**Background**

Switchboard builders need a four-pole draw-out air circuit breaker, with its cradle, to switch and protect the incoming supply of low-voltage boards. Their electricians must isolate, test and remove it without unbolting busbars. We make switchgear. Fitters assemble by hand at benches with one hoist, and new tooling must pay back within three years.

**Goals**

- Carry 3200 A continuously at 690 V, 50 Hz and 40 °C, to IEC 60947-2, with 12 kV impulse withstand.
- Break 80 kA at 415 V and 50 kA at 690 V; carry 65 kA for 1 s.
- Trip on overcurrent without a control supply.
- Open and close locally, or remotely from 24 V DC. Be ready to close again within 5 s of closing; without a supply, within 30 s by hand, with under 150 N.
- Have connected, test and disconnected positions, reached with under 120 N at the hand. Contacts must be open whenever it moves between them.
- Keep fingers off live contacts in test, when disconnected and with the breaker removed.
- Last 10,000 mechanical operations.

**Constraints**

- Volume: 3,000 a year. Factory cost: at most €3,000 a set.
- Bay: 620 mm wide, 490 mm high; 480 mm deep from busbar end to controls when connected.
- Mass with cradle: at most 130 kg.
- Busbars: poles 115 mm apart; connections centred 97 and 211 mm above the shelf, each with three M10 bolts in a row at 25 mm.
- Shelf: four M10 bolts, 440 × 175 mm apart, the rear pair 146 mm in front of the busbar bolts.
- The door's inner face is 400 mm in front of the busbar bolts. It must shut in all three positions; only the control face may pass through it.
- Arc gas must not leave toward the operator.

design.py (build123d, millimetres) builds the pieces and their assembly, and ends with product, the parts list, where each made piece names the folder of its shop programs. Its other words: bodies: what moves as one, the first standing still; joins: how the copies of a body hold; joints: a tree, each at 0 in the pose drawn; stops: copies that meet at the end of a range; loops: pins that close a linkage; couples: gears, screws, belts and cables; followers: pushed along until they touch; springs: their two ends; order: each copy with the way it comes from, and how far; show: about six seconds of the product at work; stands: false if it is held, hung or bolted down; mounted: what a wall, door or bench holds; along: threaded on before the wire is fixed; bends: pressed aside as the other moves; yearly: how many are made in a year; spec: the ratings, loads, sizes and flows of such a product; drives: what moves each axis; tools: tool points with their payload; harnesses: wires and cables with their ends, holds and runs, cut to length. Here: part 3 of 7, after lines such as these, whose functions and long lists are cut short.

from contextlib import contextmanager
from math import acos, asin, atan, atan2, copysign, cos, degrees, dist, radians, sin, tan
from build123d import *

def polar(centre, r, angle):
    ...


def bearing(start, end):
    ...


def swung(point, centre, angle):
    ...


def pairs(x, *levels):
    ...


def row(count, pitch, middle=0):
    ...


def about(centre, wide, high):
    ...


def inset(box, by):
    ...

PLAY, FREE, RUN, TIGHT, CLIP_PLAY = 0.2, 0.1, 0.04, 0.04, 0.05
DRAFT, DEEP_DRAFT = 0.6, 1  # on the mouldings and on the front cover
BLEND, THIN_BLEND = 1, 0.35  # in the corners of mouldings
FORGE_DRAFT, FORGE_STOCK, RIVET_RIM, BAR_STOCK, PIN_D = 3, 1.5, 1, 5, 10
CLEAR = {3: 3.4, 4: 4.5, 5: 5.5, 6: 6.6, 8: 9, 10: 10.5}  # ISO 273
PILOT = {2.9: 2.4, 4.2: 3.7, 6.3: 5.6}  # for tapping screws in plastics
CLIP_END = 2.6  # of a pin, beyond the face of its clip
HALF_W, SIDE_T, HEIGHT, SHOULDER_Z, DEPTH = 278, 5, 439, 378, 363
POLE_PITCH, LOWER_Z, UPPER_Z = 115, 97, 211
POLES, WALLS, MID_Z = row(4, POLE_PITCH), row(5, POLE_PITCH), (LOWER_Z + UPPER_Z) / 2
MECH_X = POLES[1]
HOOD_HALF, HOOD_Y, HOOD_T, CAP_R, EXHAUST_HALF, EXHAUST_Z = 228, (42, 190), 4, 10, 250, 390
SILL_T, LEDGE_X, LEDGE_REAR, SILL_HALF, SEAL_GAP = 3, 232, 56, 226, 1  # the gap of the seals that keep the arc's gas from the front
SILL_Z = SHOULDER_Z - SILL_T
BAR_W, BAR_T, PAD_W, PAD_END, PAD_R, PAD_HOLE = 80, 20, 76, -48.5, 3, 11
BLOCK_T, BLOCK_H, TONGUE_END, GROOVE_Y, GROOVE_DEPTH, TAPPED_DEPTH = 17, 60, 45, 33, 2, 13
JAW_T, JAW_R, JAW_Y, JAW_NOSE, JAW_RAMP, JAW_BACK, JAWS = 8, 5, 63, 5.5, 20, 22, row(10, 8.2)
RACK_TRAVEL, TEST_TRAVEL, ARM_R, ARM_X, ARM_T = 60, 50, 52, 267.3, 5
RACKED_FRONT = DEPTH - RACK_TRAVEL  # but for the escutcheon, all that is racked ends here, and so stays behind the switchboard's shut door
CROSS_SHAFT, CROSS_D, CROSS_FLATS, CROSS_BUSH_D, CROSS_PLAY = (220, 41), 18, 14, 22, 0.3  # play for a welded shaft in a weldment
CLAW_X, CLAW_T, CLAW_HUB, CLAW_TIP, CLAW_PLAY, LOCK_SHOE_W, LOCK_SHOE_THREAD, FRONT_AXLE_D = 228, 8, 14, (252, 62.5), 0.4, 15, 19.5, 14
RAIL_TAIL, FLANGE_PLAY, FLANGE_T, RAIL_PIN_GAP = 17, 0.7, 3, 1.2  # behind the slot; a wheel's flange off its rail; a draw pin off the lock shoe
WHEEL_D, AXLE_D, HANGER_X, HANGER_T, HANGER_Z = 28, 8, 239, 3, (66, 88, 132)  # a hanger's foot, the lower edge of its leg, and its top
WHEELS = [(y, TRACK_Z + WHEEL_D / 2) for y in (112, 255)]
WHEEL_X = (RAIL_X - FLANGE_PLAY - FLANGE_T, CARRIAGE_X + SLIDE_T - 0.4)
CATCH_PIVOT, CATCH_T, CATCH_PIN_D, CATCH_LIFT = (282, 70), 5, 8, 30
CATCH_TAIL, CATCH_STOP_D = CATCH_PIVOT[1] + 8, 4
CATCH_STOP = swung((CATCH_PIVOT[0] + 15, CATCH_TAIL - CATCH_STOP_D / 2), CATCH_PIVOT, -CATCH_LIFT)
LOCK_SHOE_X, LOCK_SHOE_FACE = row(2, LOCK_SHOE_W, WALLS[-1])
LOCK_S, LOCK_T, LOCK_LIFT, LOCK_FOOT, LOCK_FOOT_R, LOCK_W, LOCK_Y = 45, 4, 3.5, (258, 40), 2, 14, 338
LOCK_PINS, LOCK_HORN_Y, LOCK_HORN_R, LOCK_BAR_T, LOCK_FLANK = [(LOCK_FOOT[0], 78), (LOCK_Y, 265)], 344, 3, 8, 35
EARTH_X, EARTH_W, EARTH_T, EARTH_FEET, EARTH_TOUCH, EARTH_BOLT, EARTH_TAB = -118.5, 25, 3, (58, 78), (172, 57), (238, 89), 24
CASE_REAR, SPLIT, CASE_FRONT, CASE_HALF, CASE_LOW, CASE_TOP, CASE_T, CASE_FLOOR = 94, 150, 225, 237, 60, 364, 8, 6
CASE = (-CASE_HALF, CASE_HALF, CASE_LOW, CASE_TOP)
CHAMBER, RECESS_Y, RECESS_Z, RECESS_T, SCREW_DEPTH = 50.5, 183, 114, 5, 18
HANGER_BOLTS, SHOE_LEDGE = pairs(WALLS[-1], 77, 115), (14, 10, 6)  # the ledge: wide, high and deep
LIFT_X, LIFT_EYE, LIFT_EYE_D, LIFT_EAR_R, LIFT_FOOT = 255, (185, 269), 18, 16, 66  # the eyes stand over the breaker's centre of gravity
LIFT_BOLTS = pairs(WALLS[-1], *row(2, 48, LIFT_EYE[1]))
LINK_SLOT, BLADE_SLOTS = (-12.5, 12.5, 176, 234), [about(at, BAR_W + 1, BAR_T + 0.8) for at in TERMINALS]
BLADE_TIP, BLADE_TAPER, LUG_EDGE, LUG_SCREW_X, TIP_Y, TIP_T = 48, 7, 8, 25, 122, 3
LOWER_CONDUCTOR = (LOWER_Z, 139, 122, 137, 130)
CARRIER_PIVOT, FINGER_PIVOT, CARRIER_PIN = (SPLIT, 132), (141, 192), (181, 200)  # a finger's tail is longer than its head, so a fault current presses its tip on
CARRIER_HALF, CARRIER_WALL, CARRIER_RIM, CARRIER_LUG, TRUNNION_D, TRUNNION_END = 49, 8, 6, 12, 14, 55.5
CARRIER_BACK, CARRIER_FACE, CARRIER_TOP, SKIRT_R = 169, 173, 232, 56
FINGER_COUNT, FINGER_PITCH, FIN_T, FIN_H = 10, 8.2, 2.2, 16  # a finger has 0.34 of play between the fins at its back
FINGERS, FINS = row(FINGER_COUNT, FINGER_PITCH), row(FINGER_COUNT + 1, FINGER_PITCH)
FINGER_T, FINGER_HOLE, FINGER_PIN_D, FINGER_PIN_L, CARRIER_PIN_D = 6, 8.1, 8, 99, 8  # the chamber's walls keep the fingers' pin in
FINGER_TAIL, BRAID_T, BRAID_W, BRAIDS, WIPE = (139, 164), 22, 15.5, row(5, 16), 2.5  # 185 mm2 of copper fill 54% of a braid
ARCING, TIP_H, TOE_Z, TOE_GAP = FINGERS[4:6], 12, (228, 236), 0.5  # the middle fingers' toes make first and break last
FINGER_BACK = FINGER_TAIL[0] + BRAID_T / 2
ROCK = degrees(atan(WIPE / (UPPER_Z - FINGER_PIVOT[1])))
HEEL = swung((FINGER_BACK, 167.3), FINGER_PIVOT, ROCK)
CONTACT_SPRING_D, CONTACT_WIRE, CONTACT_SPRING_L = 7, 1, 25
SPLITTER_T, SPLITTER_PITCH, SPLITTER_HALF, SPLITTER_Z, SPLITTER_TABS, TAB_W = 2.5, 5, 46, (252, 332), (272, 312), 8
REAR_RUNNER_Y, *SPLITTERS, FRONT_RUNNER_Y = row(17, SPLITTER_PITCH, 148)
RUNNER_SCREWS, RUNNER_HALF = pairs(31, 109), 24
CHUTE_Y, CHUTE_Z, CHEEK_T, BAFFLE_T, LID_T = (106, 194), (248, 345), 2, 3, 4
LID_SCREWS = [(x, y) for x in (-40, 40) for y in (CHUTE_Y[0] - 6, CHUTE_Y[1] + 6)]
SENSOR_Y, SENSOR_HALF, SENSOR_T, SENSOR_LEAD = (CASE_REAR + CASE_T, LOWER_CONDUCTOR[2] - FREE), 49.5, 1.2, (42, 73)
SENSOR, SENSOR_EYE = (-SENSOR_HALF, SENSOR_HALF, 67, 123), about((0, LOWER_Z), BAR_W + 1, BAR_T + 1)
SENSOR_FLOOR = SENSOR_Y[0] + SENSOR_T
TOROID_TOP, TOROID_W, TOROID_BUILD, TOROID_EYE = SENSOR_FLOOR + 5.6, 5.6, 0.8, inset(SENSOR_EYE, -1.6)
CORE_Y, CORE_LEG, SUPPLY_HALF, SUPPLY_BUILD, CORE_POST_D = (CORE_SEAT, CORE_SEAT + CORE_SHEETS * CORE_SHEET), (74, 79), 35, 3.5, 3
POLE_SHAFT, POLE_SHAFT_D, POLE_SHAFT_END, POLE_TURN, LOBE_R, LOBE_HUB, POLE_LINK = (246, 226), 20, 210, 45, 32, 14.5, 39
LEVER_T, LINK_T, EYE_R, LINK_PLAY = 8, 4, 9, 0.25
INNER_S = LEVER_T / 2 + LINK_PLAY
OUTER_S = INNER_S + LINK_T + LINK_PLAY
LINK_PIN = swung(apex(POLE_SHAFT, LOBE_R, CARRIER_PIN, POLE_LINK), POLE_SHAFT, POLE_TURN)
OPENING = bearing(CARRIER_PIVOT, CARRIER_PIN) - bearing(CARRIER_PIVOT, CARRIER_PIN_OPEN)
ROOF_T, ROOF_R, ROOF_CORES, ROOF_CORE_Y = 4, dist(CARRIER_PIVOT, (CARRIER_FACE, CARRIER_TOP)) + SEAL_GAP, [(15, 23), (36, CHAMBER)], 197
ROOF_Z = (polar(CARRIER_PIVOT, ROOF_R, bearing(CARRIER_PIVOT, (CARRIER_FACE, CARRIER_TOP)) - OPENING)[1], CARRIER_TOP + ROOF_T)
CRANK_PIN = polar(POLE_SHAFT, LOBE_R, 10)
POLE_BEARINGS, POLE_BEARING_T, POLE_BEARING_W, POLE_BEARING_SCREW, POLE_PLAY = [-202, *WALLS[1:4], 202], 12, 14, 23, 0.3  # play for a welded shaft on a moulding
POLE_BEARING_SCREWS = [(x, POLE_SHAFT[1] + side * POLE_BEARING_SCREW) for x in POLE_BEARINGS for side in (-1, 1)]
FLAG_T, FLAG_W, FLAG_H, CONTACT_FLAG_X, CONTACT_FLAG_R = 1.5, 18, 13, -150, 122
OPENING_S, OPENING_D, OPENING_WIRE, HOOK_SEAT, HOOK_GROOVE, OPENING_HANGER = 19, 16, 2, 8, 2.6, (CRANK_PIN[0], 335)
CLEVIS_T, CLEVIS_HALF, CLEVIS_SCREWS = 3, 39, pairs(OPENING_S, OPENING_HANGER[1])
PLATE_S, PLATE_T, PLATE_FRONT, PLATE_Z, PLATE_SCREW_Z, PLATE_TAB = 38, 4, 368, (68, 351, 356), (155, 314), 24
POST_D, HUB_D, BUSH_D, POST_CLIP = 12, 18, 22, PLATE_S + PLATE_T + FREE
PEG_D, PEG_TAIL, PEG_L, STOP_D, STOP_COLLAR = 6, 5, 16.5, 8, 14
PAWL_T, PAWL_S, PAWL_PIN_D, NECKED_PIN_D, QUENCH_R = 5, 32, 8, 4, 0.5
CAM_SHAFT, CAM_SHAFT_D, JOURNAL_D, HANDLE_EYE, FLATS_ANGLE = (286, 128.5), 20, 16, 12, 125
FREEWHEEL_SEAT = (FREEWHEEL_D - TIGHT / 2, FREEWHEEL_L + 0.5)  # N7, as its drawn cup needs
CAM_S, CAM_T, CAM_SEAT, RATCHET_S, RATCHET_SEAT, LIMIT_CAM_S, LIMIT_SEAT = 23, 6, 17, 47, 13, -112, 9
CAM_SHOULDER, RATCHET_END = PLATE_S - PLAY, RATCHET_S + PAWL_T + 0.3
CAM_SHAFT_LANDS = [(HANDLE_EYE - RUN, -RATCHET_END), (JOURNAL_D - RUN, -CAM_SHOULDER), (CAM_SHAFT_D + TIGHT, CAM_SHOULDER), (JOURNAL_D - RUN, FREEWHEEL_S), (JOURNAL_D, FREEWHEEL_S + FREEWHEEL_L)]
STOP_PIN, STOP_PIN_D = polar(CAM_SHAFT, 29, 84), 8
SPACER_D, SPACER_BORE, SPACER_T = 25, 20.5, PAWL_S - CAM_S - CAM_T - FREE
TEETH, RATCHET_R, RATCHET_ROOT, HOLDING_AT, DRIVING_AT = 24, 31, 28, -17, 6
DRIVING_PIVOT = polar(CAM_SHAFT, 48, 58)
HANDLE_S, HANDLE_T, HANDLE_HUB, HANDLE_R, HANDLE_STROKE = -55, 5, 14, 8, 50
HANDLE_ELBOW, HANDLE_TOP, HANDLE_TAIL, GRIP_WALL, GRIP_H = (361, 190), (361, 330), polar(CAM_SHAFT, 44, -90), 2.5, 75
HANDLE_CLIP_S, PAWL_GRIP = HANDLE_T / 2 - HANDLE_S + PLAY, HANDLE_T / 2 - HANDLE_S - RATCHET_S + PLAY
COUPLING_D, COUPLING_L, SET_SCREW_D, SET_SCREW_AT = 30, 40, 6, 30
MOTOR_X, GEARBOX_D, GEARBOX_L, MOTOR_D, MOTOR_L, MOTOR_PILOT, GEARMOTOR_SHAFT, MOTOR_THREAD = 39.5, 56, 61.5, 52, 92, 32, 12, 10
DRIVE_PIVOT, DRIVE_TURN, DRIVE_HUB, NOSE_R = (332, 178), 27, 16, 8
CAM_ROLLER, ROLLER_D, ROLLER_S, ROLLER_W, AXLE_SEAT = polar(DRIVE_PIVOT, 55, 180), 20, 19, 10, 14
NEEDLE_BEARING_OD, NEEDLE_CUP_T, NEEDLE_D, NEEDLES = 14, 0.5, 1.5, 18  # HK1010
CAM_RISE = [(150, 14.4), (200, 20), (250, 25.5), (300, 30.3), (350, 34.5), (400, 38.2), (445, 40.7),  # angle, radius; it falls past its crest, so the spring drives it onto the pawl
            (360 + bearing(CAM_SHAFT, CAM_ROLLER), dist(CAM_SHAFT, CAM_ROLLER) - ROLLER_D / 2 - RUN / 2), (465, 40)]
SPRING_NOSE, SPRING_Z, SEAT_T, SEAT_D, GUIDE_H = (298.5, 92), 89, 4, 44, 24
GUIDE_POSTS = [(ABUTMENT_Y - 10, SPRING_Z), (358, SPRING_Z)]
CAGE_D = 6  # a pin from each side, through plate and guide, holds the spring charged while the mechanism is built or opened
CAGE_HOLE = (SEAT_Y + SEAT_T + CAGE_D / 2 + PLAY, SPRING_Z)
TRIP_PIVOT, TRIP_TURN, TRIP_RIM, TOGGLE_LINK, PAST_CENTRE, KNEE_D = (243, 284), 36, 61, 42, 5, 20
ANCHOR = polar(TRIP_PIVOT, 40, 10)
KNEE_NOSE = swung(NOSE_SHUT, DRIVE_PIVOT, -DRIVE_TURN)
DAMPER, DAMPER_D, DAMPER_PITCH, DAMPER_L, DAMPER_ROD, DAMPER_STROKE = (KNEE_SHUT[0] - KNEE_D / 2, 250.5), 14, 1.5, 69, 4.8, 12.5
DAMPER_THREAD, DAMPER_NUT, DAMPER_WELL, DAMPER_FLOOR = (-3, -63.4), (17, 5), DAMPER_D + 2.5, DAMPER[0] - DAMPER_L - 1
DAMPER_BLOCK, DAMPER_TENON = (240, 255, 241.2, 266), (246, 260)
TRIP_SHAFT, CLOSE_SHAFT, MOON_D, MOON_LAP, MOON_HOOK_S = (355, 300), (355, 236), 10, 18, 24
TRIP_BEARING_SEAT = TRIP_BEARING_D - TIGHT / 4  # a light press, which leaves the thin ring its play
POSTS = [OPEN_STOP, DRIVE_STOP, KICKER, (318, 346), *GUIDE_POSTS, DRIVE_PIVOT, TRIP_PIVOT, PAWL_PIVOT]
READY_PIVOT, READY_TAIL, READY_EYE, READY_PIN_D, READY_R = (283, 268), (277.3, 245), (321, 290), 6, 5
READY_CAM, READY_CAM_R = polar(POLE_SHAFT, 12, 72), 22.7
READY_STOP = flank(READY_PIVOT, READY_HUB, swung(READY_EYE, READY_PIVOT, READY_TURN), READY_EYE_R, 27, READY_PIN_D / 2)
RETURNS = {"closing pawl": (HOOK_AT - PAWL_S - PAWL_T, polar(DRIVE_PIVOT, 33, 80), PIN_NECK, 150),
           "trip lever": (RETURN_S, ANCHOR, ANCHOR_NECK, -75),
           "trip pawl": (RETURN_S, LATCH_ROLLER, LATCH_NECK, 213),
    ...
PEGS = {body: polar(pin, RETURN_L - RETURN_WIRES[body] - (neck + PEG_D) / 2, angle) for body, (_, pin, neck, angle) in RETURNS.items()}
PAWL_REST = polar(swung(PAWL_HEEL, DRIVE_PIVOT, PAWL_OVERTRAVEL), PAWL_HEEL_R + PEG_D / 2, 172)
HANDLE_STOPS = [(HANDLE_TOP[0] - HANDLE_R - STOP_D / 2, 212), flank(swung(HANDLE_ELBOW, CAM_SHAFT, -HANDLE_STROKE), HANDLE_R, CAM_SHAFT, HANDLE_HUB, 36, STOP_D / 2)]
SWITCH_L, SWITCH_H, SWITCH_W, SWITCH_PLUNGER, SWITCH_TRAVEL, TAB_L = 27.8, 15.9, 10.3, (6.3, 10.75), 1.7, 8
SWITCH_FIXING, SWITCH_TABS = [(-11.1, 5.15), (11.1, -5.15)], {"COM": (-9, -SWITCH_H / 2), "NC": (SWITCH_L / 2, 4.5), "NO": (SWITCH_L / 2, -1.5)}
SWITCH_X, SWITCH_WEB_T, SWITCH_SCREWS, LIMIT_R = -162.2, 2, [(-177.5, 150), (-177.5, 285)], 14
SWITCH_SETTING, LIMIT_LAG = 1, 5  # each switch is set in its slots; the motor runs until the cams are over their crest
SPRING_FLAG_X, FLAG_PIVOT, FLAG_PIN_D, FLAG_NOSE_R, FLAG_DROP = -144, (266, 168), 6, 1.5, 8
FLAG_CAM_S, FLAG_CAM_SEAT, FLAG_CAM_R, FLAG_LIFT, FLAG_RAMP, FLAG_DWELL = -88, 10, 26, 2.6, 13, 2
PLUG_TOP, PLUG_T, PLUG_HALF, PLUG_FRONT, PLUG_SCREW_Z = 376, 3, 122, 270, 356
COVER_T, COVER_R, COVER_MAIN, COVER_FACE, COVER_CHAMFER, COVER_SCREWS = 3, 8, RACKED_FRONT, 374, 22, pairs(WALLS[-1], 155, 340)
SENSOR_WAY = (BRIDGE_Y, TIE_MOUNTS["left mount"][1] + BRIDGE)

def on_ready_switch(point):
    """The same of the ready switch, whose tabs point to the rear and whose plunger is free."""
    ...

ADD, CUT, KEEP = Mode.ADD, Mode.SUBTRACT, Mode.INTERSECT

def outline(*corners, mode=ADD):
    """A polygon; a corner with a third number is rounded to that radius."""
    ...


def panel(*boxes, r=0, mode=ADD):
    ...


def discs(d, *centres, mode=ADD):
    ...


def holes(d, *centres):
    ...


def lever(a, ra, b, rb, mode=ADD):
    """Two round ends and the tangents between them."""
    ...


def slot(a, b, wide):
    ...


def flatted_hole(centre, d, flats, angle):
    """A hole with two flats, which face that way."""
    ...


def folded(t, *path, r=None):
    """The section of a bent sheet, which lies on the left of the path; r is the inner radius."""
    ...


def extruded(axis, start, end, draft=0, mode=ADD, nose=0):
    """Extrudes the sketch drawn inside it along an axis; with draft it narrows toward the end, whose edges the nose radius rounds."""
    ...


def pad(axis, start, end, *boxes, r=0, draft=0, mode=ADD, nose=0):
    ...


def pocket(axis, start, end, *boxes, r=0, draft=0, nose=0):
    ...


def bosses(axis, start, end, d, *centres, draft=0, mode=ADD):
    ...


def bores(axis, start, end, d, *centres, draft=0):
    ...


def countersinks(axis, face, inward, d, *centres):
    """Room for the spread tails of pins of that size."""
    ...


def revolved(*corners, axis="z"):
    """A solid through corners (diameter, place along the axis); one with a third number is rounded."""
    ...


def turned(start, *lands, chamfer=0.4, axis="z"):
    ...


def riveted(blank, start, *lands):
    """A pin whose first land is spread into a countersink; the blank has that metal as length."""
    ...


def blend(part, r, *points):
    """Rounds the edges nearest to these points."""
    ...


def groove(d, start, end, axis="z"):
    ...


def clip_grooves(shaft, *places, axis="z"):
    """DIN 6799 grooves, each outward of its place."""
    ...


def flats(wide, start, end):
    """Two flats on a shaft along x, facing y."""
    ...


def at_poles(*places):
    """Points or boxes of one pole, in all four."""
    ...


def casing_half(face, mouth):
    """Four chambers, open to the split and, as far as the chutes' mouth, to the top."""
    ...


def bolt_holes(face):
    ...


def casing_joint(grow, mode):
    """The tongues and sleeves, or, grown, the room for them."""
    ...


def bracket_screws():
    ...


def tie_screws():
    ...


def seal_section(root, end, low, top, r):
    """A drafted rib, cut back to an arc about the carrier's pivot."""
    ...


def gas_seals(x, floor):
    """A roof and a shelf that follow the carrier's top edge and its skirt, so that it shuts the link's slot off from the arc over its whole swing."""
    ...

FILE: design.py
def make_front_casing():
    floor, recess = CASE_FRONT - CASE_T, (MECH_X - 47, MECH_X + 47, CASE_LOW + CASE_FLOOR, RECESS_Z)
    with BuildPart() as casing:
        casing_half(CASE_FRONT, CHUTE_Y[1])
        casing_joint(PLAY, CUT)
        bolt_holes(CASE_FRONT)
        add([gas_seals(x, floor) for x in POLES])
        for span in [(x + side * near, x + side * far) for x in POLES for side in (-1, 1) for near, far in ROOF_CORES]:
            with extruded("x", *span, mode=CUT):  # cores the roofs out
                seal_section(CASE_FRONT, ROOF_CORE_Y, ROOF_Z[0] + ROOF_T, CARRIER_TOP, ROOF_R + ROOF_T)
        pad("y", floor, RECESS_Y - RECESS_T, inset(recess, -4.8), draft=DRAFT)
        pocket("y", CASE_FRONT, RECESS_Y, recess, r=2, draft=DRAFT)  # for the closing spring's anchor
        pocket("y", CASE_FRONT, floor, *at_poles(LINK_SLOT), r=2, draft=DRAFT)
        bores("y", CASE_FRONT, RECESS_Y - RECESS_T, 6.5, *at_poles(SENSOR_LEAD), draft=DRAFT)
        pad("y", CASE_FRONT, POLE_SHAFT[0] - (POLE_SHAFT_D + POLE_PLAY) / 2, *[about((x, POLE_SHAFT[1]), 10, POLE_SHAFT_D) for x in POLE_BEARINGS], draft=DRAFT)  # close and locate the bearings
        wide, high, deep = SHOE_LEDGE
        pad("y", CASE_FRONT, CASE_FRONT + deep, *[about(at, wide, high) for at in pairs(WALLS[-1] - 1, HANGER_Z[-1] + high / 2)], draft=DRAFT)  # the lock shoes bear up against these
        with extruded("y", floor, DAMPER_FLOOR - ROOF_T, DRAFT):  # a blind well for the damper's tail
            panel((MECH_X - DAMPER_WELL / 2 - ROOF_T, MECH_X + DAMPER_WELL / 2 + ROOF_T, CARRIER_TOP + 2, DAMPER[1]))
            discs(DAMPER_WELL + 2 * ROOF_T, (MECH_X, DAMPER[1]))
        bores("y", CASE_FRONT, DAMPER_FLOOR, DAMPER_WELL, (MECH_X, DAMPER[1]), draft=DRAFT)
        bosses("y", floor, CASE_FRONT - SCREW_DEPTH - 3, 14, *bracket_screws(), *[at for at in POLE_BEARING_SCREWS if at[0] not in WALLS], draft=DRAFT)  # shut the screws off from the chambers
        bores("y", CASE_FRONT, CASE_FRONT - SCREW_DEPTH, PILOT[6.3], *bracket_screws(), *POLE_BEARING_SCREWS, draft=DRAFT)
        bores("y", CASE_FRONT, CASE_FRONT - 23, PILOT[6.3], *[(x, z) for x in WALLS[1:3] for z in PLATE_SCREW_Z], draft=DRAFT)
        bores("y", CASE_FRONT, CASE_FRONT - SCREW_DEPTH, PILOT[4.2], *COVER_SCREWS, *tie_screws(), *[(x, PLUG_SCREW_Z) for x in WALLS[1:3]], draft=DRAFT)
    return casing.part


def make_hanger(left=False):
    """Carries a rear wheel; its leg passes over the draw pin."""
    (y, z), (foot, low, top), edge = WHEELS[0], HANGER_Z, WALLS[-1] - 9
    with BuildPart() as hanger:
        with extruded("z", low, top):
            folded(HANGER_T, (HANGER_X, y + 16), (HANGER_X, CASE_REAR), (edge, CASE_REAR))
        with extruded("y", CASE_REAR - HANGER_T, CASE_REAR):
            panel((edge, LOCK_SHOE_FACE, foot, low))
            panel((HANGER_X - 2 * HANGER_T, HALF_W, low - HANGER_T, low), mode=CUT)  # relieves the bend
        bores("x", HANGER_X, HALF_W, AXLE_D, (y, z))
        countersinks("x", HANGER_X, 1, AXLE_D, (y, z))
        bores("y", CASE_REAR, CASE_REAR - HANGER_T, CLEAR[6], *HANGER_BOLTS)
        if left:
            mirror(about=Plane.YZ, mode=Mode.REPLACE)
    return hanger.part


def make_lock_shoe(tapped=True):
    """Bolted under a ledge before the casing's solid side wall. It carries a front wheel and a catch, and the locking claw bears on its nose."""
    nose, low, top, instep = CLAW_TIP[0] - CLAW_PLAY, CROSS_SHAFT[1] + CLAW_HUB + 1, HANGER_Z[-1], CLAW_TIP[1] + 4
    (y, z), brow = CATCH_PIVOT, WHEELS[1][0] + WHEEL_D / 2
    with BuildPart() as shoe:
        with extruded("x", -LOCK_SHOE_W / 2, LOCK_SHOE_W / 2):
            outline((CASE_FRONT, low, 2), (nose, low, 1), (nose, instep, 3), (y - 13, instep, 3), (y - 9, z - 10, 3), (RACKED_FRONT, z - 10, 3), (RACKED_FRONT, z + 10, 3),
                    (brow, z + 22, 10), (brow, top, 10), (CASE_FRONT, top))
            holes(FRONT_AXLE_D, WHEELS[1])
            holes(CATCH_PIN_D, CATCH_PIVOT)
            holes(CATCH_STOP_D, CATCH_STOP)
        if tapped:
            bores("y", CASE_FRONT, CASE_FRONT + LOCK_SHOE_THREAD, 6, *[(0, z) for _, z in HANGER_BOLTS[::2]])
    return shoe.part


def make_front_axle():
    clip = WHEEL_X[1] + PLAY
    with BuildPart() as axle:
        turned(LOCK_SHOE_X, (FRONT_AXLE_D + TIGHT, LOCK_SHOE_FACE), (FRONT_AXLE_D + 3, WHEEL_X[0] - PLAY), (PIN_D - FREE, clip + CLIP_END))
        clip_grooves(PIN_D, clip)
    return axle.part


def make_lifting_eye():
    """Takes the hook that lowers the breaker onto the rails."""
    (y, level), half, face, neck = LIFT_EYE, LIFT_FOOT / 2, CASE_FRONT + HANGER_T, CASE_FRONT - 10
    with BuildPart() as eye:
        with extruded("z", -half, half):
            folded(HANGER_T, (LIFT_X + HANGER_T, neck), (LIFT_X + HANGER_T, face), (WALLS[-1] - 9, face))
        with extruded("x", LIFT_X, LIFT_X + HANGER_T):
            outline((y, -LIFT_EAR_R), (neck - 10, -LIFT_EAR_R, 10), (neck, -half), (neck, half), (neck - 10, LIFT_EAR_R, 10), (y, LIFT_EAR_R))
            discs(2 * LIFT_EAR_R, (y, 0))
            holes(LIFT_EYE_D, (y, 0))
        bores("y", CASE_FRONT, face, CLEAR[6], *[(x, z - level) for x, z in LIFT_BOLTS])
    return eye.part


def make_wheel_axle(blank=False):
    clip = WHEEL_X[1] + PLAY
    with BuildPart() as axle:
        riveted(blank, HANGER_X, (AXLE_D, HANGER_X + HANGER_T), (15, WHEEL_X[0] - PLAY), (PIN_D - FREE, clip + CLIP_END))
        clip_grooves(PIN_D, clip)
    return axle.part


def make_wheel():
    """Its coned flange leads it between the rails."""
    back, face, rim = WHEEL_X[0], WHEEL_X[0] + FLANGE_T, WHEEL_D + 6
    with BuildPart() as wheel:
        revolved((rim, back), (rim, face - 1.2), (WHEEL_D, face), (WHEEL_D, WHEEL_X[1]))
        bores("z", *WHEEL_X, PIN_D)
    return wheel.part


def make_earth_strap():
    """Bolted to the mechanism's plate; it lies under the casings, and bears on the cradle's earth spring over the whole racking travel."""
    (y, z), (touch, low), plate, edge = EARTH_BOLT, EARTH_TOUCH, MECH_X - PLATE_S - PLATE_T, EARTH_X - EARTH_W / 2
    with BuildPart() as strap:
        with extruded("y", y - EARTH_TAB / 2, y + EARTH_TAB / 2):
            folded(EARTH_T, (edge, low), (plate, low), (plate, z + 9))
        pad("z", low, low + EARTH_T, (edge, edge + EARTH_W, touch - RACK_TRAVEL - 10, y))
        bores("x", plate - EARTH_T, plate, CLEAR[8], EARTH_BOLT)
    return strap.part


# ---- Breaker: main contacts
def conductor_forging(z, end, seat, lug, screws):
    with BuildPart() as forging:
        for side in (-1, 1):
            pad("z", z, z + side * (BAR_T / 2 + 1), (-BAR_W / 2, BAR_W / 2, BLADE_TIP, end + FORGE_STOCK), draft=FORGE_DRAFT)
        pad("z", z, screws + copysign(LUG_EDGE, screws - z), (-BAR_W / 2, BAR_W / 2, seat - 3, lug + 1), draft=FORGE_DRAFT)
        blend(forging, 2, *[(0, y, z + copysign(BAR_T / 2 + 1, screws - z)) for y in (seat - 3, lug)])
    return forging.part


def make_conductor(z, end, seat, lug, screws):
    side, half, flat = copysign(1, screws - z), BAR_T / 2, BLADE_TIP + BLADE_TAPER
    tip, thin = polar((flat, half), -BLADE_TAPER - 1, JAW_RAMP)
    section = [(tip, -thin), (flat, -half), (end, -half), (end, BAR_W), (seat, BAR_W), (seat, half), (flat, half), (tip, thin)]
    with BuildPart() as conductor:
        add(conductor_forging(z, end, seat, lug, screws))
        with extruded("x", -BAR_W, BAR_W, mode=KEEP):
            outline(*[(y, z + side * height) for y, height in section])
        bores("y", seat, end, 6, *pairs(LUG_SCREW_X, screws))
        if z == UPPER_Z:
            bores("z", z + half, z + half - TAPPED_DEPTH, 4, *RUNNER_SCREWS)
    return conductor.part


def make_fixed_tip():
    with BuildPart() as tip:
        pad("y", 0, TIP_T, (0.5, BAR_W / 2 - 0.5, -8, 8))
    return tip.part


def make_finger():
    """The spring's seat is square to it when the finger lies on its ledge."""
    tail, level, face, top = FINGER_TAIL[1], FINGER_PIVOT[1], TIP_Y + 2 * TIP_T, TOE_Z[1] + 4
    seat = (CARRIER_BACK - CONTACT_SPRING_L + 5, UPPER_Z)
    with BuildPart() as finger:
        with extruded("x", -FINGER_T / 2, FINGER_T / 2):
            outline((face, tail, 1), (FINGER_BACK, tail, 1), (FINGER_BACK, level - 14, 8), (FINGER_BACK + 3, level, 12), (FINGER_BACK - 1, UPPER_Z + 10, 3), (face + 6, top, 3), (face, top, 2))
            with Locations(swung(seat, FINGER_PIVOT, -ROCK)):
                RectangleRounded(10, CONTACT_SPRING_D + 1.2, 0.5, rotation=-ROCK, mode=CUT)
            holes(FINGER_HOLE, FINGER_PIVOT)
    return finger.part


def make_finger_tip(top=UPPER_Z + TIP_H / 2):
    with BuildPart() as tip:
        pad("y", TIP_Y + TIP_T, TIP_Y + 2 * TIP_T, (-FINGER_T / 2, FINGER_T / 2, UPPER_Z - TIP_H / 2, top))
    return tip.part


def make_arcing_tip():
    """As the pole opens, it rocks off the fixed tip onto the runner's, and draws the arc there once the main tips have parted."""
    return make_finger_tip(TOE_Z[1])


def make_runner_tip():
    with BuildPart() as tip:
        pad("y", TIP_Y, TIP_Y + TIP_T - TOE_GAP, (ARCING[0] - FINGER_T, ARCING[-1] + FINGER_T, *TOE_Z))
    return tip.part


def make_finger_pin():
    with BuildPart() as pin:
        turned(0, (FINGER_PIN_D + TIGHT, FINGER_PIN_L))
    return pin.part


def make_carrier(drilled=True):
    """A cup on two legs that keeps the gas off the springs and the link; its lower rim is the fingers' stop ledge, and fins between them carry their pin."""
    cup, inner, (y, z) = (-CARRIER_HALF, CARRIER_HALF, HEEL[1], CARRIER_TOP), CARRIER_HALF - CARRIER_WALL, FINGER_PIVOT
    sides = [(side * inner, side * CARRIER_HALF) for side in (-1, 1)]
    with BuildPart() as carrier:
        pad("y", SPLIT, SPLIT + SKIRT_R, cup, draft=DRAFT)
        with extruded("x", -CHAMBER, CHAMBER, mode=CUT):  # leaves the skirt
            panel((CARRIER_FACE, CASE_FRONT, CARRIER_PIVOT[1], CHUTE_Z[0]))
            holes(2 * SKIRT_R, CARRIER_PIVOT)
        pocket("y", SPLIT, CARRIER_BACK, (-inner, inner, *inset(cup, CARRIER_RIM)[2:]), draft=DRAFT)
        pocket("y", SPLIT, HEEL[0], (-inner, inner, CARRIER_PIVOT[1], z), draft=DRAFT)
        bosses("y", CARRIER_BACK, CARRIER_BACK - 3, CONTACT_SPRING_D - 2 * CONTACT_WIRE - PLAY, *[(x, UPPER_Z) for x in FINGERS], draft=10)
        fins, end = [about((x, z), FIN_T, FIN_H) for x in FINS[1:-1]], FINS[-1] - FIN_T / 2
        pad("y", CARRIER_BACK, y - FIN_H / 2, *fins, *[(side * end, side * (inner + 2), *fins[0][2:]) for side in (-1, 1)], draft=DRAFT)
        pad("y", SPLIT, y - 10, *[(*x, HEEL[1], z + 14) for x in sides], draft=DRAFT)
        for way in (-1, 1):
            pad("y", SPLIT, SPLIT + way * 9, *[(*x, CARRIER_PIVOT[1] - 9, z) for x in sides], draft=DRAFT)
            bosses("x", way * (CARRIER_HALF - 1), way * TRUNNION_END, TRUNNION_D, CARRIER_PIVOT)
            pad("y", CARRIER_FACE, CARRIER_PIN[0] + 9, (way * INNER_S, way * CARRIER_LUG, CARRIER_PIN[1] - 12, CARRIER_PIN[1] + 12), draft=DRAFT)
        pad("y", CARRIER_FACE, CARRIER_FACE + 4, about((0, CARRIER_PIN[1] + 14), 2 * CARRIER_HALF - 4, 5), draft=DRAFT)  # a rib
        if drilled:
            bores("x", -CARRIER_HALF, CARRIER_HALF, FINGER_PIN_D, FINGER_PIVOT)
            bores("x", -CARRIER_LUG, CARRIER_LUG, CARRIER_PIN_D, CARRIER_PIN)
    return carrier.part


def make_pole_link():
    with BuildPart() as link:
        with extruded("x", 0, LEVER_T):
            lever((0, 0), EYE_R - PLAY, (POLE_LINK, 0), 7.6)
            holes(PIN_D, (0, 0))
            holes(CARRIER_PIN_D, (POLE_LINK, 0))
    return link.part


def on_open_finger(point):
    return swung(swung(point, FINGER_PIVOT, ROCK), CARRIER_PIVOT, -OPENING)


def make_braid():
    low, tail = LOWER_Z - BRAID_T / 2, FINGER_TAIL[1]
    with BuildPart() as braid:
        with extruded("x", -BRAID_W / 2, BRAID_W / 2):
            folded(BRAID_T, (LOWER_CONDUCTOR[1], low), (178, low), on_open_finger((FINGER_BACK, tail - 12)), on_open_finger((FINGER_BACK, tail)), r=6)
    return braid.part


# ---- Breaker: arc chutes
def make_rear_runner():
    low, face, y = UPPER_Z + BAR_T / 2, REAR_RUNNER_Y + SPLITTER_T / 2, RUNNER_SCREWS[0][1]
    with BuildPart() as runner:
        with extruded("x", -RUNNER_HALF, RUNNER_HALF):
            folded(SPLITTER_T, (y, low), (TIP_Y, low), (TIP_Y, TOE_Z[1] + 2.5), (face, SPLITTER_Z[0]), (face, SPLITTER_Z[1]))
        with extruded("z", low, low + SPLITTER_T):
            panel(about((0, y), BAR_W - 2, 13), r=2)
            holes(CLEAR[4], *RUNNER_SCREWS)
    return runner.part


def chute_tabs(blank):
    """Tabs through the cheeks; once staked they are wider outside them."""
    outside = SPLITTER_HALF + CHEEK_T
    panel(*[about((0, z), 2 * outside + (2.5 if blank else 2), TAB_W) for z in SPLITTER_TABS])
    if not blank:
        panel(*[about(at, 1, TAB_W + 2) for at in pairs(outside + 0.5, *SPLITTER_TABS)])


def make_splitter(blank=False):
    """The notch ends off centre, and every other plate is turned round, which stretches the arc."""
    low, top = SPLITTER_Z
    with BuildPart() as plate:
        with extruded("y", -SPLITTER_T / 2, SPLITTER_T / 2):
            panel((-SPLITTER_HALF, SPLITTER_HALF, low, top), r=2)
            chute_tabs(blank)
            outline((-38, low - 1), (38, low - 1), (6, low + 38, 3), mode=CUT)
    return plate.part


def make_front_runner(blank=False):
    (low, top), face = SPLITTER_Z, FRONT_RUNNER_Y + SPLITTER_T / 2
    with BuildPart() as runner:
        with extruded("x", -RUNNER_HALF, RUNNER_HALF):
            folded(SPLITTER_T, (face - 13, low - 15), (face, low - 2), (face, top))
        with extruded("y", face - SPLITTER_T, face):
            panel((-SPLITTER_HALF, SPLITTER_HALF, low + 6, top), r=2)
            chute_tabs(blank)
    return runner.part


def make_chute_cheek():
    with BuildPart() as cheek:
        with extruded("x", 0, CHEEK_T):
            panel((CHUTE_Y[0] + PLAY, CHUTE_Y[1] - PLAY, *CHUTE_Z))
            with Locations(*[(y, z) for y in (*SPLITTERS, FRONT_RUNNER_Y) for z in SPLITTER_TABS]):
                Rectangle(SPLITTER_T + PLAY, TAB_W + PLAY, mode=CUT)
    return cheek.part


def make_chute_baffle():
    half = SPLITTER_HALF + CHEEK_T + 1.8
    with BuildPart() as baffle:
        with extruded("z", CHUTE_Z[1], CHUTE_Z[1] + BAFFLE_T):
            panel((-half, half, CHUTE_Y[0] + PLAY, CHUTE_Y[1] - PLAY), r=2)
            panel(*[about((0, y), 80, 6) for y in row(6, 14, SPLIT)], r=2, mode=CUT)
    return baffle.part


def make_chute_lid():
    """Its slots stand over the baffle's webs, and its two rails hold the chute down. Its chimney leads the gas into the hood."""
    half = POLE_PITCH / 2 - 0.3
    chimney = (-half, half, CHUTE_Y[0], HOOD_Y[1])
    with BuildPart() as lid:
        pad("z", CASE_TOP - 1, CASE_TOP + LID_T, (-half, half, CASE_REAR, 2 * SPLIT - CASE_REAR), r=3, draft=DRAFT)
        pad("z", CASE_TOP - 1, SILL_Z - SEAL_GAP, chimney, draft=DRAFT)
        pocket("z", SILL_Z - SEAL_GAP, CASE_TOP + LID_T, inset(chimney, LID_T), r=2, draft=DRAFT)
        for end in (0, DEPTH):
            pocket("y", SPLIT, end, CASE, draft=DRAFT)
        pad("z", CASE_TOP + 1, CHUTE_Z[1] + BAFFLE_T, *[about(at, 4, 80) for at in pairs(SPLITTER_HALF, SPLIT)], draft=DRAFT)
        pocket("z", CASE_TOP + LID_T, CASE_TOP - 1, *[about((0, y), 76, 6) for y in row(5, 14, SPLIT)], r=2, draft=DRAFT)
        bores("z", CASE_TOP + LID_T, CASE_TOP - 1, CLEAR[4] + FREE, *LID_SCREWS, draft=DRAFT)
    return lid.part


# ---- Breaker: current sensors
def sensor_room():
    with BuildPart() as room:
        pad("y", SENSOR_Y[1], SENSOR_FLOOR, inset(SENSOR, SENSOR_T), r=1, draft=DRAFT)
        pocket("y", SENSOR_FLOOR, SENSOR_Y[1], inset(SENSOR_EYE, -SENSOR_T), r=1.5, draft=DRAFT)
        bores("y", SENSOR_FLOOR, CORE_Y[0], CORE_POST_D, *pairs(SUPPLY_HALF + 4, sum(CORE_LEG) / 2), draft=DRAFT)  # two posts under the core
        fillet(room.edges().group_by(Axis.Y)[0], THIN_BLEND)
    return room.part


def make_sensor_case():
    with BuildPart() as case:
        pad("y", SENSOR_Y[1], SENSOR_Y[0], SENSOR, r=2, draft=DRAFT)
        pocket("y", *SENSOR_Y, SENSOR_EYE, r=0.5, draft=DRAFT)
        add(sensor_room(), mode=CUT)
    return case.part


def make_coil_former():
    middle = (SENSOR_FLOOR + TOROID_TOP) / 2
    with BuildPart() as former:
        for face in (SENSOR_FLOOR + TOROID_BUILD, TOROID_TOP - TOROID_BUILD):
            pad("y", middle, face, inset(TOROID_EYE, TOROID_BUILD - TOROID_W), r=6, draft=DRAFT)
            pocket("y", face, middle, inset(TOROID_EYE, -TOROID_BUILD), r=2.5, draft=DRAFT)
        bosses("y", middle, CORE_Y[0], CORE_POST_D, (0, TOROID_EYE[3] + TOROID_W / 2), draft=DRAFT)  # the winding starts and ends at this post, the third under the core
    return former.part


def toroid(mode=ADD):
    with extruded("y", SENSOR_FLOOR, TOROID_TOP, mode=mode):
        panel(inset(TOROID_EYE, -TOROID_W), r=6 + TOROID_BUILD)
        panel(TOROID_EYE, r=2.5 - TOROID_BUILD, mode=CUT)


def make_measuring_winding():
    with BuildPart() as winding:
        toroid()
        add(make_coil_former(), mode=CUT)
    return winding.part


def make_sensor_core():
    eye = (*TOROID_EYE[:2], CORE_LEG[1], TOROID_EYE[3])
    with BuildPart() as core:
        with extruded("y", *CORE_Y):
            panel(inset(eye, CORE_LEG[0] - CORE_LEG[1]), r=6)
            panel(eye, r=1.5, mode=CUT)
    return core.part


def make_supply_winding():
    with BuildPart() as winding:
        with extruded("x", -SUPPLY_HALF, SUPPLY_HALF):
            panel(inset((*CORE_Y, *CORE_LEG), -SUPPLY_BUILD), r=SUPPLY_BUILD)
            panel((*CORE_Y, *CORE_LEG), mode=CUT)
    return winding.part


def make_sensor_potting():
    with BuildPart() as potting:
        add(sensor_room())
        toroid(CUT)
        add([make_coil_former(), make_sensor_core(), make_supply_winding()], mode=CUT)
    return potting.part


# ---- Breaker: pole shaft and opening springs
def make_pole_shaft():
    with BuildPart() as shaft:
        turned(-POLE_SHAFT_END, (POLE_SHAFT_D - RUN, POLE_SHAFT_END), chamfer=1)
    return shaft.part


def make_lobe():
    """One eye drives the pole; the other takes the toggle or the opening springs, or works a switch."""
    with BuildPart() as lobe:
        with extruded("x", 0, LINK_T):
            for eye in (LINK_PIN, CRANK_PIN):
                lever(POLE_SHAFT, LOBE_HUB, eye, EYE_R)
            holes(PIN_D, LINK_PIN, CRANK_PIN)
            holes(POLE_SHAFT_D, POLE_SHAFT)
    return lobe.part


def make_link_pin(clip=OUTER_S):
    with BuildPart() as pin:
        turned(-clip - CLIP_END, (PIN_D - RUN, clip + CLIP_END))
        clip_grooves(PIN_D, clip, -clip)
    return pin.part


def make_pole_bearing(drilled=True):
    """A saddle over the shaft."""
    (y, z), r, foot, ear = POLE_SHAFT, 15, POLE_BEARING_SCREW + 8, CASE_FRONT + POLE_BEARING_T
    with BuildPart() as saddle:
        with extruded("x", -POLE_BEARING_W / 2, POLE_BEARING_W / 2):
            outline((CASE_FRONT, z - foot, 1), (ear, z - foot, 1), (ear, z - r, 1.5), (y, z - r), (y, z + r), (ear, z + r, 1.5), (ear, z + foot, 1), (CASE_FRONT, z + foot, 1))
            discs(2 * r, POLE_SHAFT)
            slot((SPLIT, z), POLE_SHAFT, POLE_SHAFT_D - RUN + POLE_PLAY)
        if drilled:
            bores("y", CASE_FRONT, ear, CLEAR[6], (0, z - POLE_BEARING_SCREW), (0, z + POLE_BEARING_SCREW))
    return saddle.part


def flag_field(reach, mark=None):
    with BuildPart() as field:
        with extruded("z", -FLAG_H / 2, FLAG_H / 2):
            folded(FLAG_T, (0, 0), (0, reach), (-FLAG_W, reach))
        if mark:
            with extruded("y", reach - FLAG_T, reach, mode=CUT):
                with Locations((-FLAG_W / 2 - FLAG_T, 0)):
                    SlotOverall(*mark, rotation=90) if mark[0] > mark[1] else Circle(mark[0] / 2)
    return field.part


def indicator_flag(eye, drawn, turn, other):
    """Two fields: one stands in the window, and the other comes there by that turn."""
    with BuildPart() as flag:
        add([drawn, Rot(-turn, 0, 0) * other])
        bosses("x", -FLAG_T, 0, eye + 10)
        bores("x", -FLAG_T, 0, eye)
    return flag.part


def make_contact_flag():
    """A round hole marks open, and a bar closed."""
    return indicator_flag(POLE_SHAFT_D, flag_field(CONTACT_FLAG_R, (7, 7)), -POLE_TURN, flag_field(CONTACT_FLAG_R, (7, 2)))

def make_ready_cam():
    """An eccentric: it lifts the ready lever over the whole closing stroke, and is at its crest when the poles are closed."""
    with BuildPart() as cam:
        with extruded("x", 0, LOCK_T):
            lever(POLE_SHAFT, LOBE_HUB, READY_CAM, READY_CAM_R)
            holes(POLE_SHAFT_D, POLE_SHAFT)
    return cam.part


def make_opening_spring_pin():
    with BuildPart() as pin:
        turned(-OPENING_S - 4, (PIN_D - RUN, OPENING_S + 4))
        clip_grooves(PIN_D, OUTER_S, -OUTER_S)
        for s in (-OPENING_S, OPENING_S):
            groove(HOOK_SEAT, s - HOOK_GROOVE / 2, s + HOOK_GROOVE / 2)
    return pin.part


def make_spring_bracket():
    y, z = OPENING_HANGER
    with BuildPart() as clevis:
        with extruded("z", z - 12, z + 12):
            folded(CLEVIS_T, (-CLEVIS_HALF, y + 11), (-CLEVIS_HALF, CASE_FRONT), (CLEVIS_HALF, CASE_FRONT), (CLEVIS_HALF, y + 11))
        bores("x", -CLEVIS_HALF, CLEVIS_HALF, HOOK_SEAT + FREE, OPENING_HANGER)
        bores("y", CASE_FRONT, CASE_FRONT + CLEVIS_T, CLEAR[6], *CLEVIS_SCREWS)
    return clevis.part


# ---- Mechanism: frame
def plate_pegs(side):
    """The pegs of one plate: those that stand inward, and those that stand outward."""
    springs = [(abs(s) > PLATE_S, PEGS[body]) for body, (s, *_) in RETURNS.items() if s * side > 0]
    return [peg for outside, peg in springs if not outside] + [PAWL_REST] * (side < 0), [peg for outside, peg in springs if outside]


def make_mechanism_plate(side):
    (low, step, top), (ear, z), relief = PLATE_Z, GUIDE_POSTS[0], CASE_FRONT + 2 * PLATE_T + 1
    with BuildPart() as plate:
        with extruded("x", PLATE_S, PLATE_S + PLATE_T):
            outline((CASE_FRONT + 20, low, 3), (PLATE_FRONT, low, 6), (PLATE_FRONT, top - 15, 5), (PLATE_FRONT - 15, top, 5), (285, top, 3), (280, step, 3), (CASE_FRONT, step, 3),
                    (CASE_FRONT, z + 14, 3), (ear - 12, z + 14, 8), (ear - 12, z - 10, 8), (CASE_FRONT + 10, z - 10, 3))
            panel(*[about((relief - 10, level), 20, PLATE_TAB + 10) for level in PLATE_SCREW_Z], r=2, mode=CUT)
            slot((SPLIT, POLE_SHAFT[1]), POLE_SHAFT, POLE_SHAFT_D + 1)
            slot((SPLIT, SENSOR_WAY[1]), SENSOR_WAY, 14)  # for the sensor's leads
            SlotArc(Edge.make_three_point_arc(*[swung(ANCHOR, TRIP_PIVOT, turn) for turn in (-0.5, TRIP_TURN / 2, TRIP_TURN - 0.3)]), PIN_D + 2 * PLAY, mode=CUT)
            panel(inset((*DAMPER_BLOCK[:2], *DAMPER_TENON), -FREE), mode=CUT)
            holes(PIN_D, *POSTS, CLOSE_SHAFT)
            holes(TRIP_BEARING_SEAT, TRIP_SHAFT)
            holes(PIN_D + 1, CRANK_PIN)  # lets the toggle's pin through
            holes(BUSH_D, CAM_SHAFT)
            holes(CAGE_D + PLAY, CAGE_HOLE)
            holes(PEG_TAIL, *sum(plate_pegs(side), []))
            if side < 0:
                holes(STOP_D + PLAY, *HANDLE_STOPS)
                holes(CLEAR[8], EARTH_BOLT)
            else:
                holes(6, *LOCK_PINS, READY_PIVOT, READY_STOP)
                holes(3, *map(on_ready_switch, SWITCH_FIXING))
        for level in PLATE_SCREW_Z:
            with extruded("z", level - PLATE_TAB / 2, level + PLATE_TAB / 2):
                folded(PLATE_T, (PLATE_S, relief + 1), (PLATE_S, CASE_FRONT), (POLE_PITCH / 2 + 9, CASE_FRONT))
            bores("y", CASE_FRONT, CASE_FRONT + PLATE_T, CLEAR[6], (POLE_PITCH / 2, level))
        if side < 0:
            mirror(about=Plane.YZ, mode=Mode.REPLACE)
    return plate.part


def make_frame_post():
    with BuildPart() as post:
        turned(-POST_CLIP - CLIP_END, (PIN_D - RUN, -PLATE_S), (POST_D - RUN, PLATE_S), (PIN_D - RUN, POST_CLIP + CLIP_END))
        clip_grooves(PIN_D, POST_CLIP, -POST_CLIP)
    return post.part


def make_peg():
    with BuildPart() as peg:
        turned(-PLATE_T, (PEG_TAIL + 2 * TIGHT, 0), (PEG_D, PEG_L), (PEG_D + 3, PEG_L + 1.5), chamfer=0.3)
    return peg.part


def make_handle_stop():
    with BuildPart() as stop:
        turned(-PLATE_T + 0.5, (STOP_D, 0), (STOP_COLLAR, 4), (STOP_D, PEG_L + 2), chamfer=0.3)
    return stop.part


def make_hub(half):
    with BuildPart() as hub:
        turned(-half, (HUB_D + TIGHT, half))
        bores("z", -half, half, POST_D)
    return hub.part


def make_drive_hub():
    return make_hub(PAWL_S - PLAY)


def make_lever_hub():
    return make_hub(PLATE_S - PLAY)


def make_roller(d, bore, wide):
    with BuildPart() as roller:
        turned(0, (d, wide), chamfer=0.3)
        bores("z", 0, wide, bore)
    return roller.part


# ---- Mechanism: charging
def make_cam_shaft():
    with BuildPart() as shaft:
        turned(LIMIT_CAM_S, *CAM_SHAFT_LANDS, axis="x")
        for side in (-1, 1):
            flats(CAM_SEAT + TIGHT, side * CAM_S, side * PLATE_S)
        flats(RATCHET_SEAT + TIGHT, -RATCHET_S, -RATCHET_END)
        flats(FLAG_CAM_SEAT + TIGHT, LIMIT_CAM_S, FLAG_CAM_S + LOCK_T)
        flats(LIMIT_SEAT + TIGHT, LIMIT_CAM_S, LIMIT_CAM_S + PAWL_T)
        clip_grooves(HANDLE_EYE, -HANDLE_CLIP_S, FLAG_CAM_S - FREE, axis="x")
    return shaft.part


def make_cam_shaft_bush():
    end = RATCHET_S - PLATE_S - PLAY
    with BuildPart() as bush:
        bosses("z", 0, PLATE_T, BUSH_D + TIGHT)
        bosses("z", PLATE_T, end, BUSH_D + 5)
        bores("z", 0, end, JOURNAL_D + RUN / 2)
    return bush.part


def make_cam():
    (start, low), (end, _) = CAM_RISE[0], CAM_RISE[-1]
    with BuildPart() as cam:
        with BuildSketch(Plane.YZ):
            with BuildLine():
                rise = Spline(*[polar(CAM_SHAFT, r, angle) for angle, r in CAM_RISE])
                heel = ThreePointArc(*[polar(CAM_SHAFT, low, angle) for angle in (end - 360, FLATS_ANGLE, start)])
                Line(rise @ 1, heel @ 0)
            make_face()
            flatted_hole(CAM_SHAFT, CAM_SHAFT_D, CAM_SEAT, FLATS_ANGLE)
            holes(STOP_PIN_D, STOP_PIN)
        extrude(amount=CAM_T, dir=(1, 0, 0))
    return cam.part


def make_cam_spacer():
    """Keeps the cams against their shoulders."""
    with BuildPart() as spacer:
        bosses("z", 0, SPACER_T, SPACER_D)
        bores("z", 0, SPACER_T, SPACER_BORE)
    return spacer.part


def make_stop_pin():
    with BuildPart() as pin:
        turned(0, (STOP_PIN_D + TIGHT / 2, PAWL_S + PAWL_T - CAM_S))
    return pin.part


def tooth(centre, angle):
    """The root and the crest of the ramp that begins at that angle."""
    return polar(centre, RATCHET_ROOT, angle), polar(centre, RATCHET_R, angle + 360 / TEETH)


def make_ratchet(first, d, seat):
    teeth = [tooth((0, 0), first + k * 360 / TEETH) for k in range(TEETH)]
    with BuildPart() as ratchet:
        with extruded("x", 0, PAWL_T):
            outline(*[corner for root, crest in teeth for corner in ((*root, QUENCH_R), crest)])
            flatted_hole((0, 0), d, seat, FLATS_ANGLE)
    return ratchet.part


def make_holding_ratchet():
    return make_ratchet(HOLDING_AT, CAM_SHAFT_D, CAM_SEAT)


def make_drive_ratchet():
    return make_ratchet(DRIVING_AT, JOURNAL_D - RUN - TIGHT, RATCHET_SEAT)


def make_pawl(pivot, bore, angle, pin):
    """Its tip lies on the ramp of the tooth at that angle, and its spring pulls at the pin."""
    root, crest = tooth(CAM_SHAFT, angle)
    tip, r = polar(root, 1, bearing(root, crest)), bore / 2 + 5.5
    with BuildPart() as pawl:
        with extruded("x", 0, PAWL_T):
            outline(tip, (*polar(tip, 9, angle + 4), 3), (*polar(tip, 19, angle + 38), 8), polar(pivot, r - 1, angle), polar(pivot, r - 4, angle + 180), (*polar(tip, 13, angle + 62), 6))
            lever(pivot, r, pin, 5)
            holes(bore, pivot)
            holes(NECKED_PIN_D, pin)
    return pawl.part


def make_holding_pawl():
    return make_pawl(DRIVE_PIVOT, POST_D, HOLDING_AT, RETURNS["holding pawl"][1])


def make_driving_pawl():
    return make_pawl(DRIVING_PIVOT, PAWL_PIN_D, DRIVING_AT, RETURNS["driving pawl"][1])


def make_handle():
    with BuildPart() as handle:
        with extruded("x", -HANDLE_T / 2, HANDLE_T / 2):
            outline(CAM_SHAFT, HANDLE_ELBOW, DRIVING_PIVOT)
            for end, r in ((HANDLE_ELBOW, HANDLE_R), (DRIVING_PIVOT, EYE_R), (HANDLE_TAIL, 7)):
                lever(CAM_SHAFT, HANDLE_HUB, end, r)
            lever(DRIVING_PIVOT, EYE_R, HANDLE_ELBOW, HANDLE_R)
            lever(HANDLE_ELBOW, HANDLE_R, HANDLE_TOP, HANDLE_R)
            holes(HANDLE_EYE, CAM_SHAFT)
            holes(PAWL_PIN_D, DRIVING_PIVOT)
            holes(NECKED_PIN_D, HANDLE_TAIL)
            holes(5, HANDLE_TOP, polar(HANDLE_TOP, 45, -90))  # key the grip
    return handle.part


def make_handle_grip():
    (y, z), r = HANDLE_TOP, HANDLE_R + GRIP_WALL
    with BuildPart() as grip:
        for side in (-1, 1):
            with extruded("x", 0, side * (HANDLE_T / 2 + GRIP_WALL), draft=3, nose=2):
                outline((y - r, z), (y - r, z + r - GRIP_H, 2.4), (y + r, z + r - GRIP_H, 2.4), (y + r, z))
                discs(2 * r, HANDLE_TOP)
        add(make_handle(), mode=CUT)
    return grip.part


def make_coupling():
    with BuildPart() as coupling:
        turned(0, (COUPLING_D, COUPLING_L))
        bores("z", 0, COUPLING_L, GEARMOTOR_SHAFT)
        bores("z", 0, FREEWHEEL_SEAT[1], FREEWHEEL_SEAT[0])
        bores("x", 0, COUPLING_D, SET_SCREW_D, (0, SET_SCREW_AT))
    return coupling.part


def make_limit_cam():
    """Its lobe opens the motor's switch when the spring is charged."""
    low = LIMIT_R - SWITCH_TRAVEL + PLAY
    with BuildPart() as cam:
        with extruded("x", 0, PAWL_T):
            lever((0, 0), low, polar((0, 0), LIMIT_R - 5, 90 + LIMIT_LAG), 5)
            flatted_hole((0, 0), HANDLE_EYE - RUN - TIGHT, LIMIT_SEAT, FLATS_ANGLE)
    return cam.part


# ---- Mechanism: closing
def make_drive_lever():
    with BuildPart() as plate:
        with extruded("x", -LEVER_T / 2, LEVER_T / 2):
            for end, r in ((CAM_ROLLER, 13), (SPRING_NOSE, NOSE_R), (KNEE_NOSE, NOSE_R)):
                lever(DRIVE_PIVOT, DRIVE_HUB, end, r)
            holes(HUB_D, DRIVE_PIVOT)
            holes(AXLE_SEAT, CAM_ROLLER)
    return plate.part


def make_roller_axle():
    half, clip = ROLLER_S - PLAY, ROLLER_S + ROLLER_W + PLAY
    with BuildPart() as axle:
        turned(0.3 - PAWL_S, (PIN_D, -half), (AXLE_SEAT + TIGHT, half), (PIN_D, PAWL_S - 0.3))
        clip_grooves(PIN_D, clip, -clip)
    return axle.part


def make_cam_roller():
    return make_roller(ROLLER_D, NEEDLE_BEARING_OD, ROLLER_W)


def make_spring_flag():
    """A bar marks charged; when the flag falls by its weight, the plain field above it stands in the window."""
    (y, z), face = FLAG_PIVOT, POLE_SHAFT[0] + CONTACT_FLAG_R
    nose, (low, top) = polar(CAM_SHAFT, FLAG_CAM_R + FLAG_LIFT + FLAG_NOSE_R, 90), (z - FLAG_H / 2, z + 1.6 * FLAG_H)
    with BuildPart() as flag:
        with extruded("x", 0, FLAG_T):
            panel((y, face - 10, low, z + FLAG_H / 2))
            discs(FLAG_H, FLAG_PIVOT)
            lever((nose[0], z), 5, nose, FLAG_NOSE_R)
            holes(FLAG_PIN_D + PLAY, FLAG_PIVOT)
        with extruded("z", low, top):
            folded(FLAG_T, (FLAG_W + FLAG_T, face), (0, face), (0, face - 10))
        with extruded("y", face - FLAG_T, face, mode=CUT):
            with Locations((FLAG_W / 2 + FLAG_T, z)):
                SlotOverall(7, 2, rotation=90)
    return flag.part


def make_flag_cam():
    crest = FLAG_CAM_R + FLAG_LIFT
    with BuildPart() as cam:
        with extruded("x", 0, LOCK_T):
            Circle(FLAG_CAM_R)
            outline((0, 0), *[polar((0, 0), r, 90 + angle) for r, angle in ((FLAG_CAM_R, -FLAG_RAMP), (crest, -FLAG_DWELL), (crest, FLAG_DWELL), (FLAG_CAM_R - 1, 3 * FLAG_DWELL))])
            flatted_hole((0, 0), HANDLE_EYE - RUN - TIGHT, FLAG_CAM_SEAT, FLATS_ANGLE)
    return cam.part
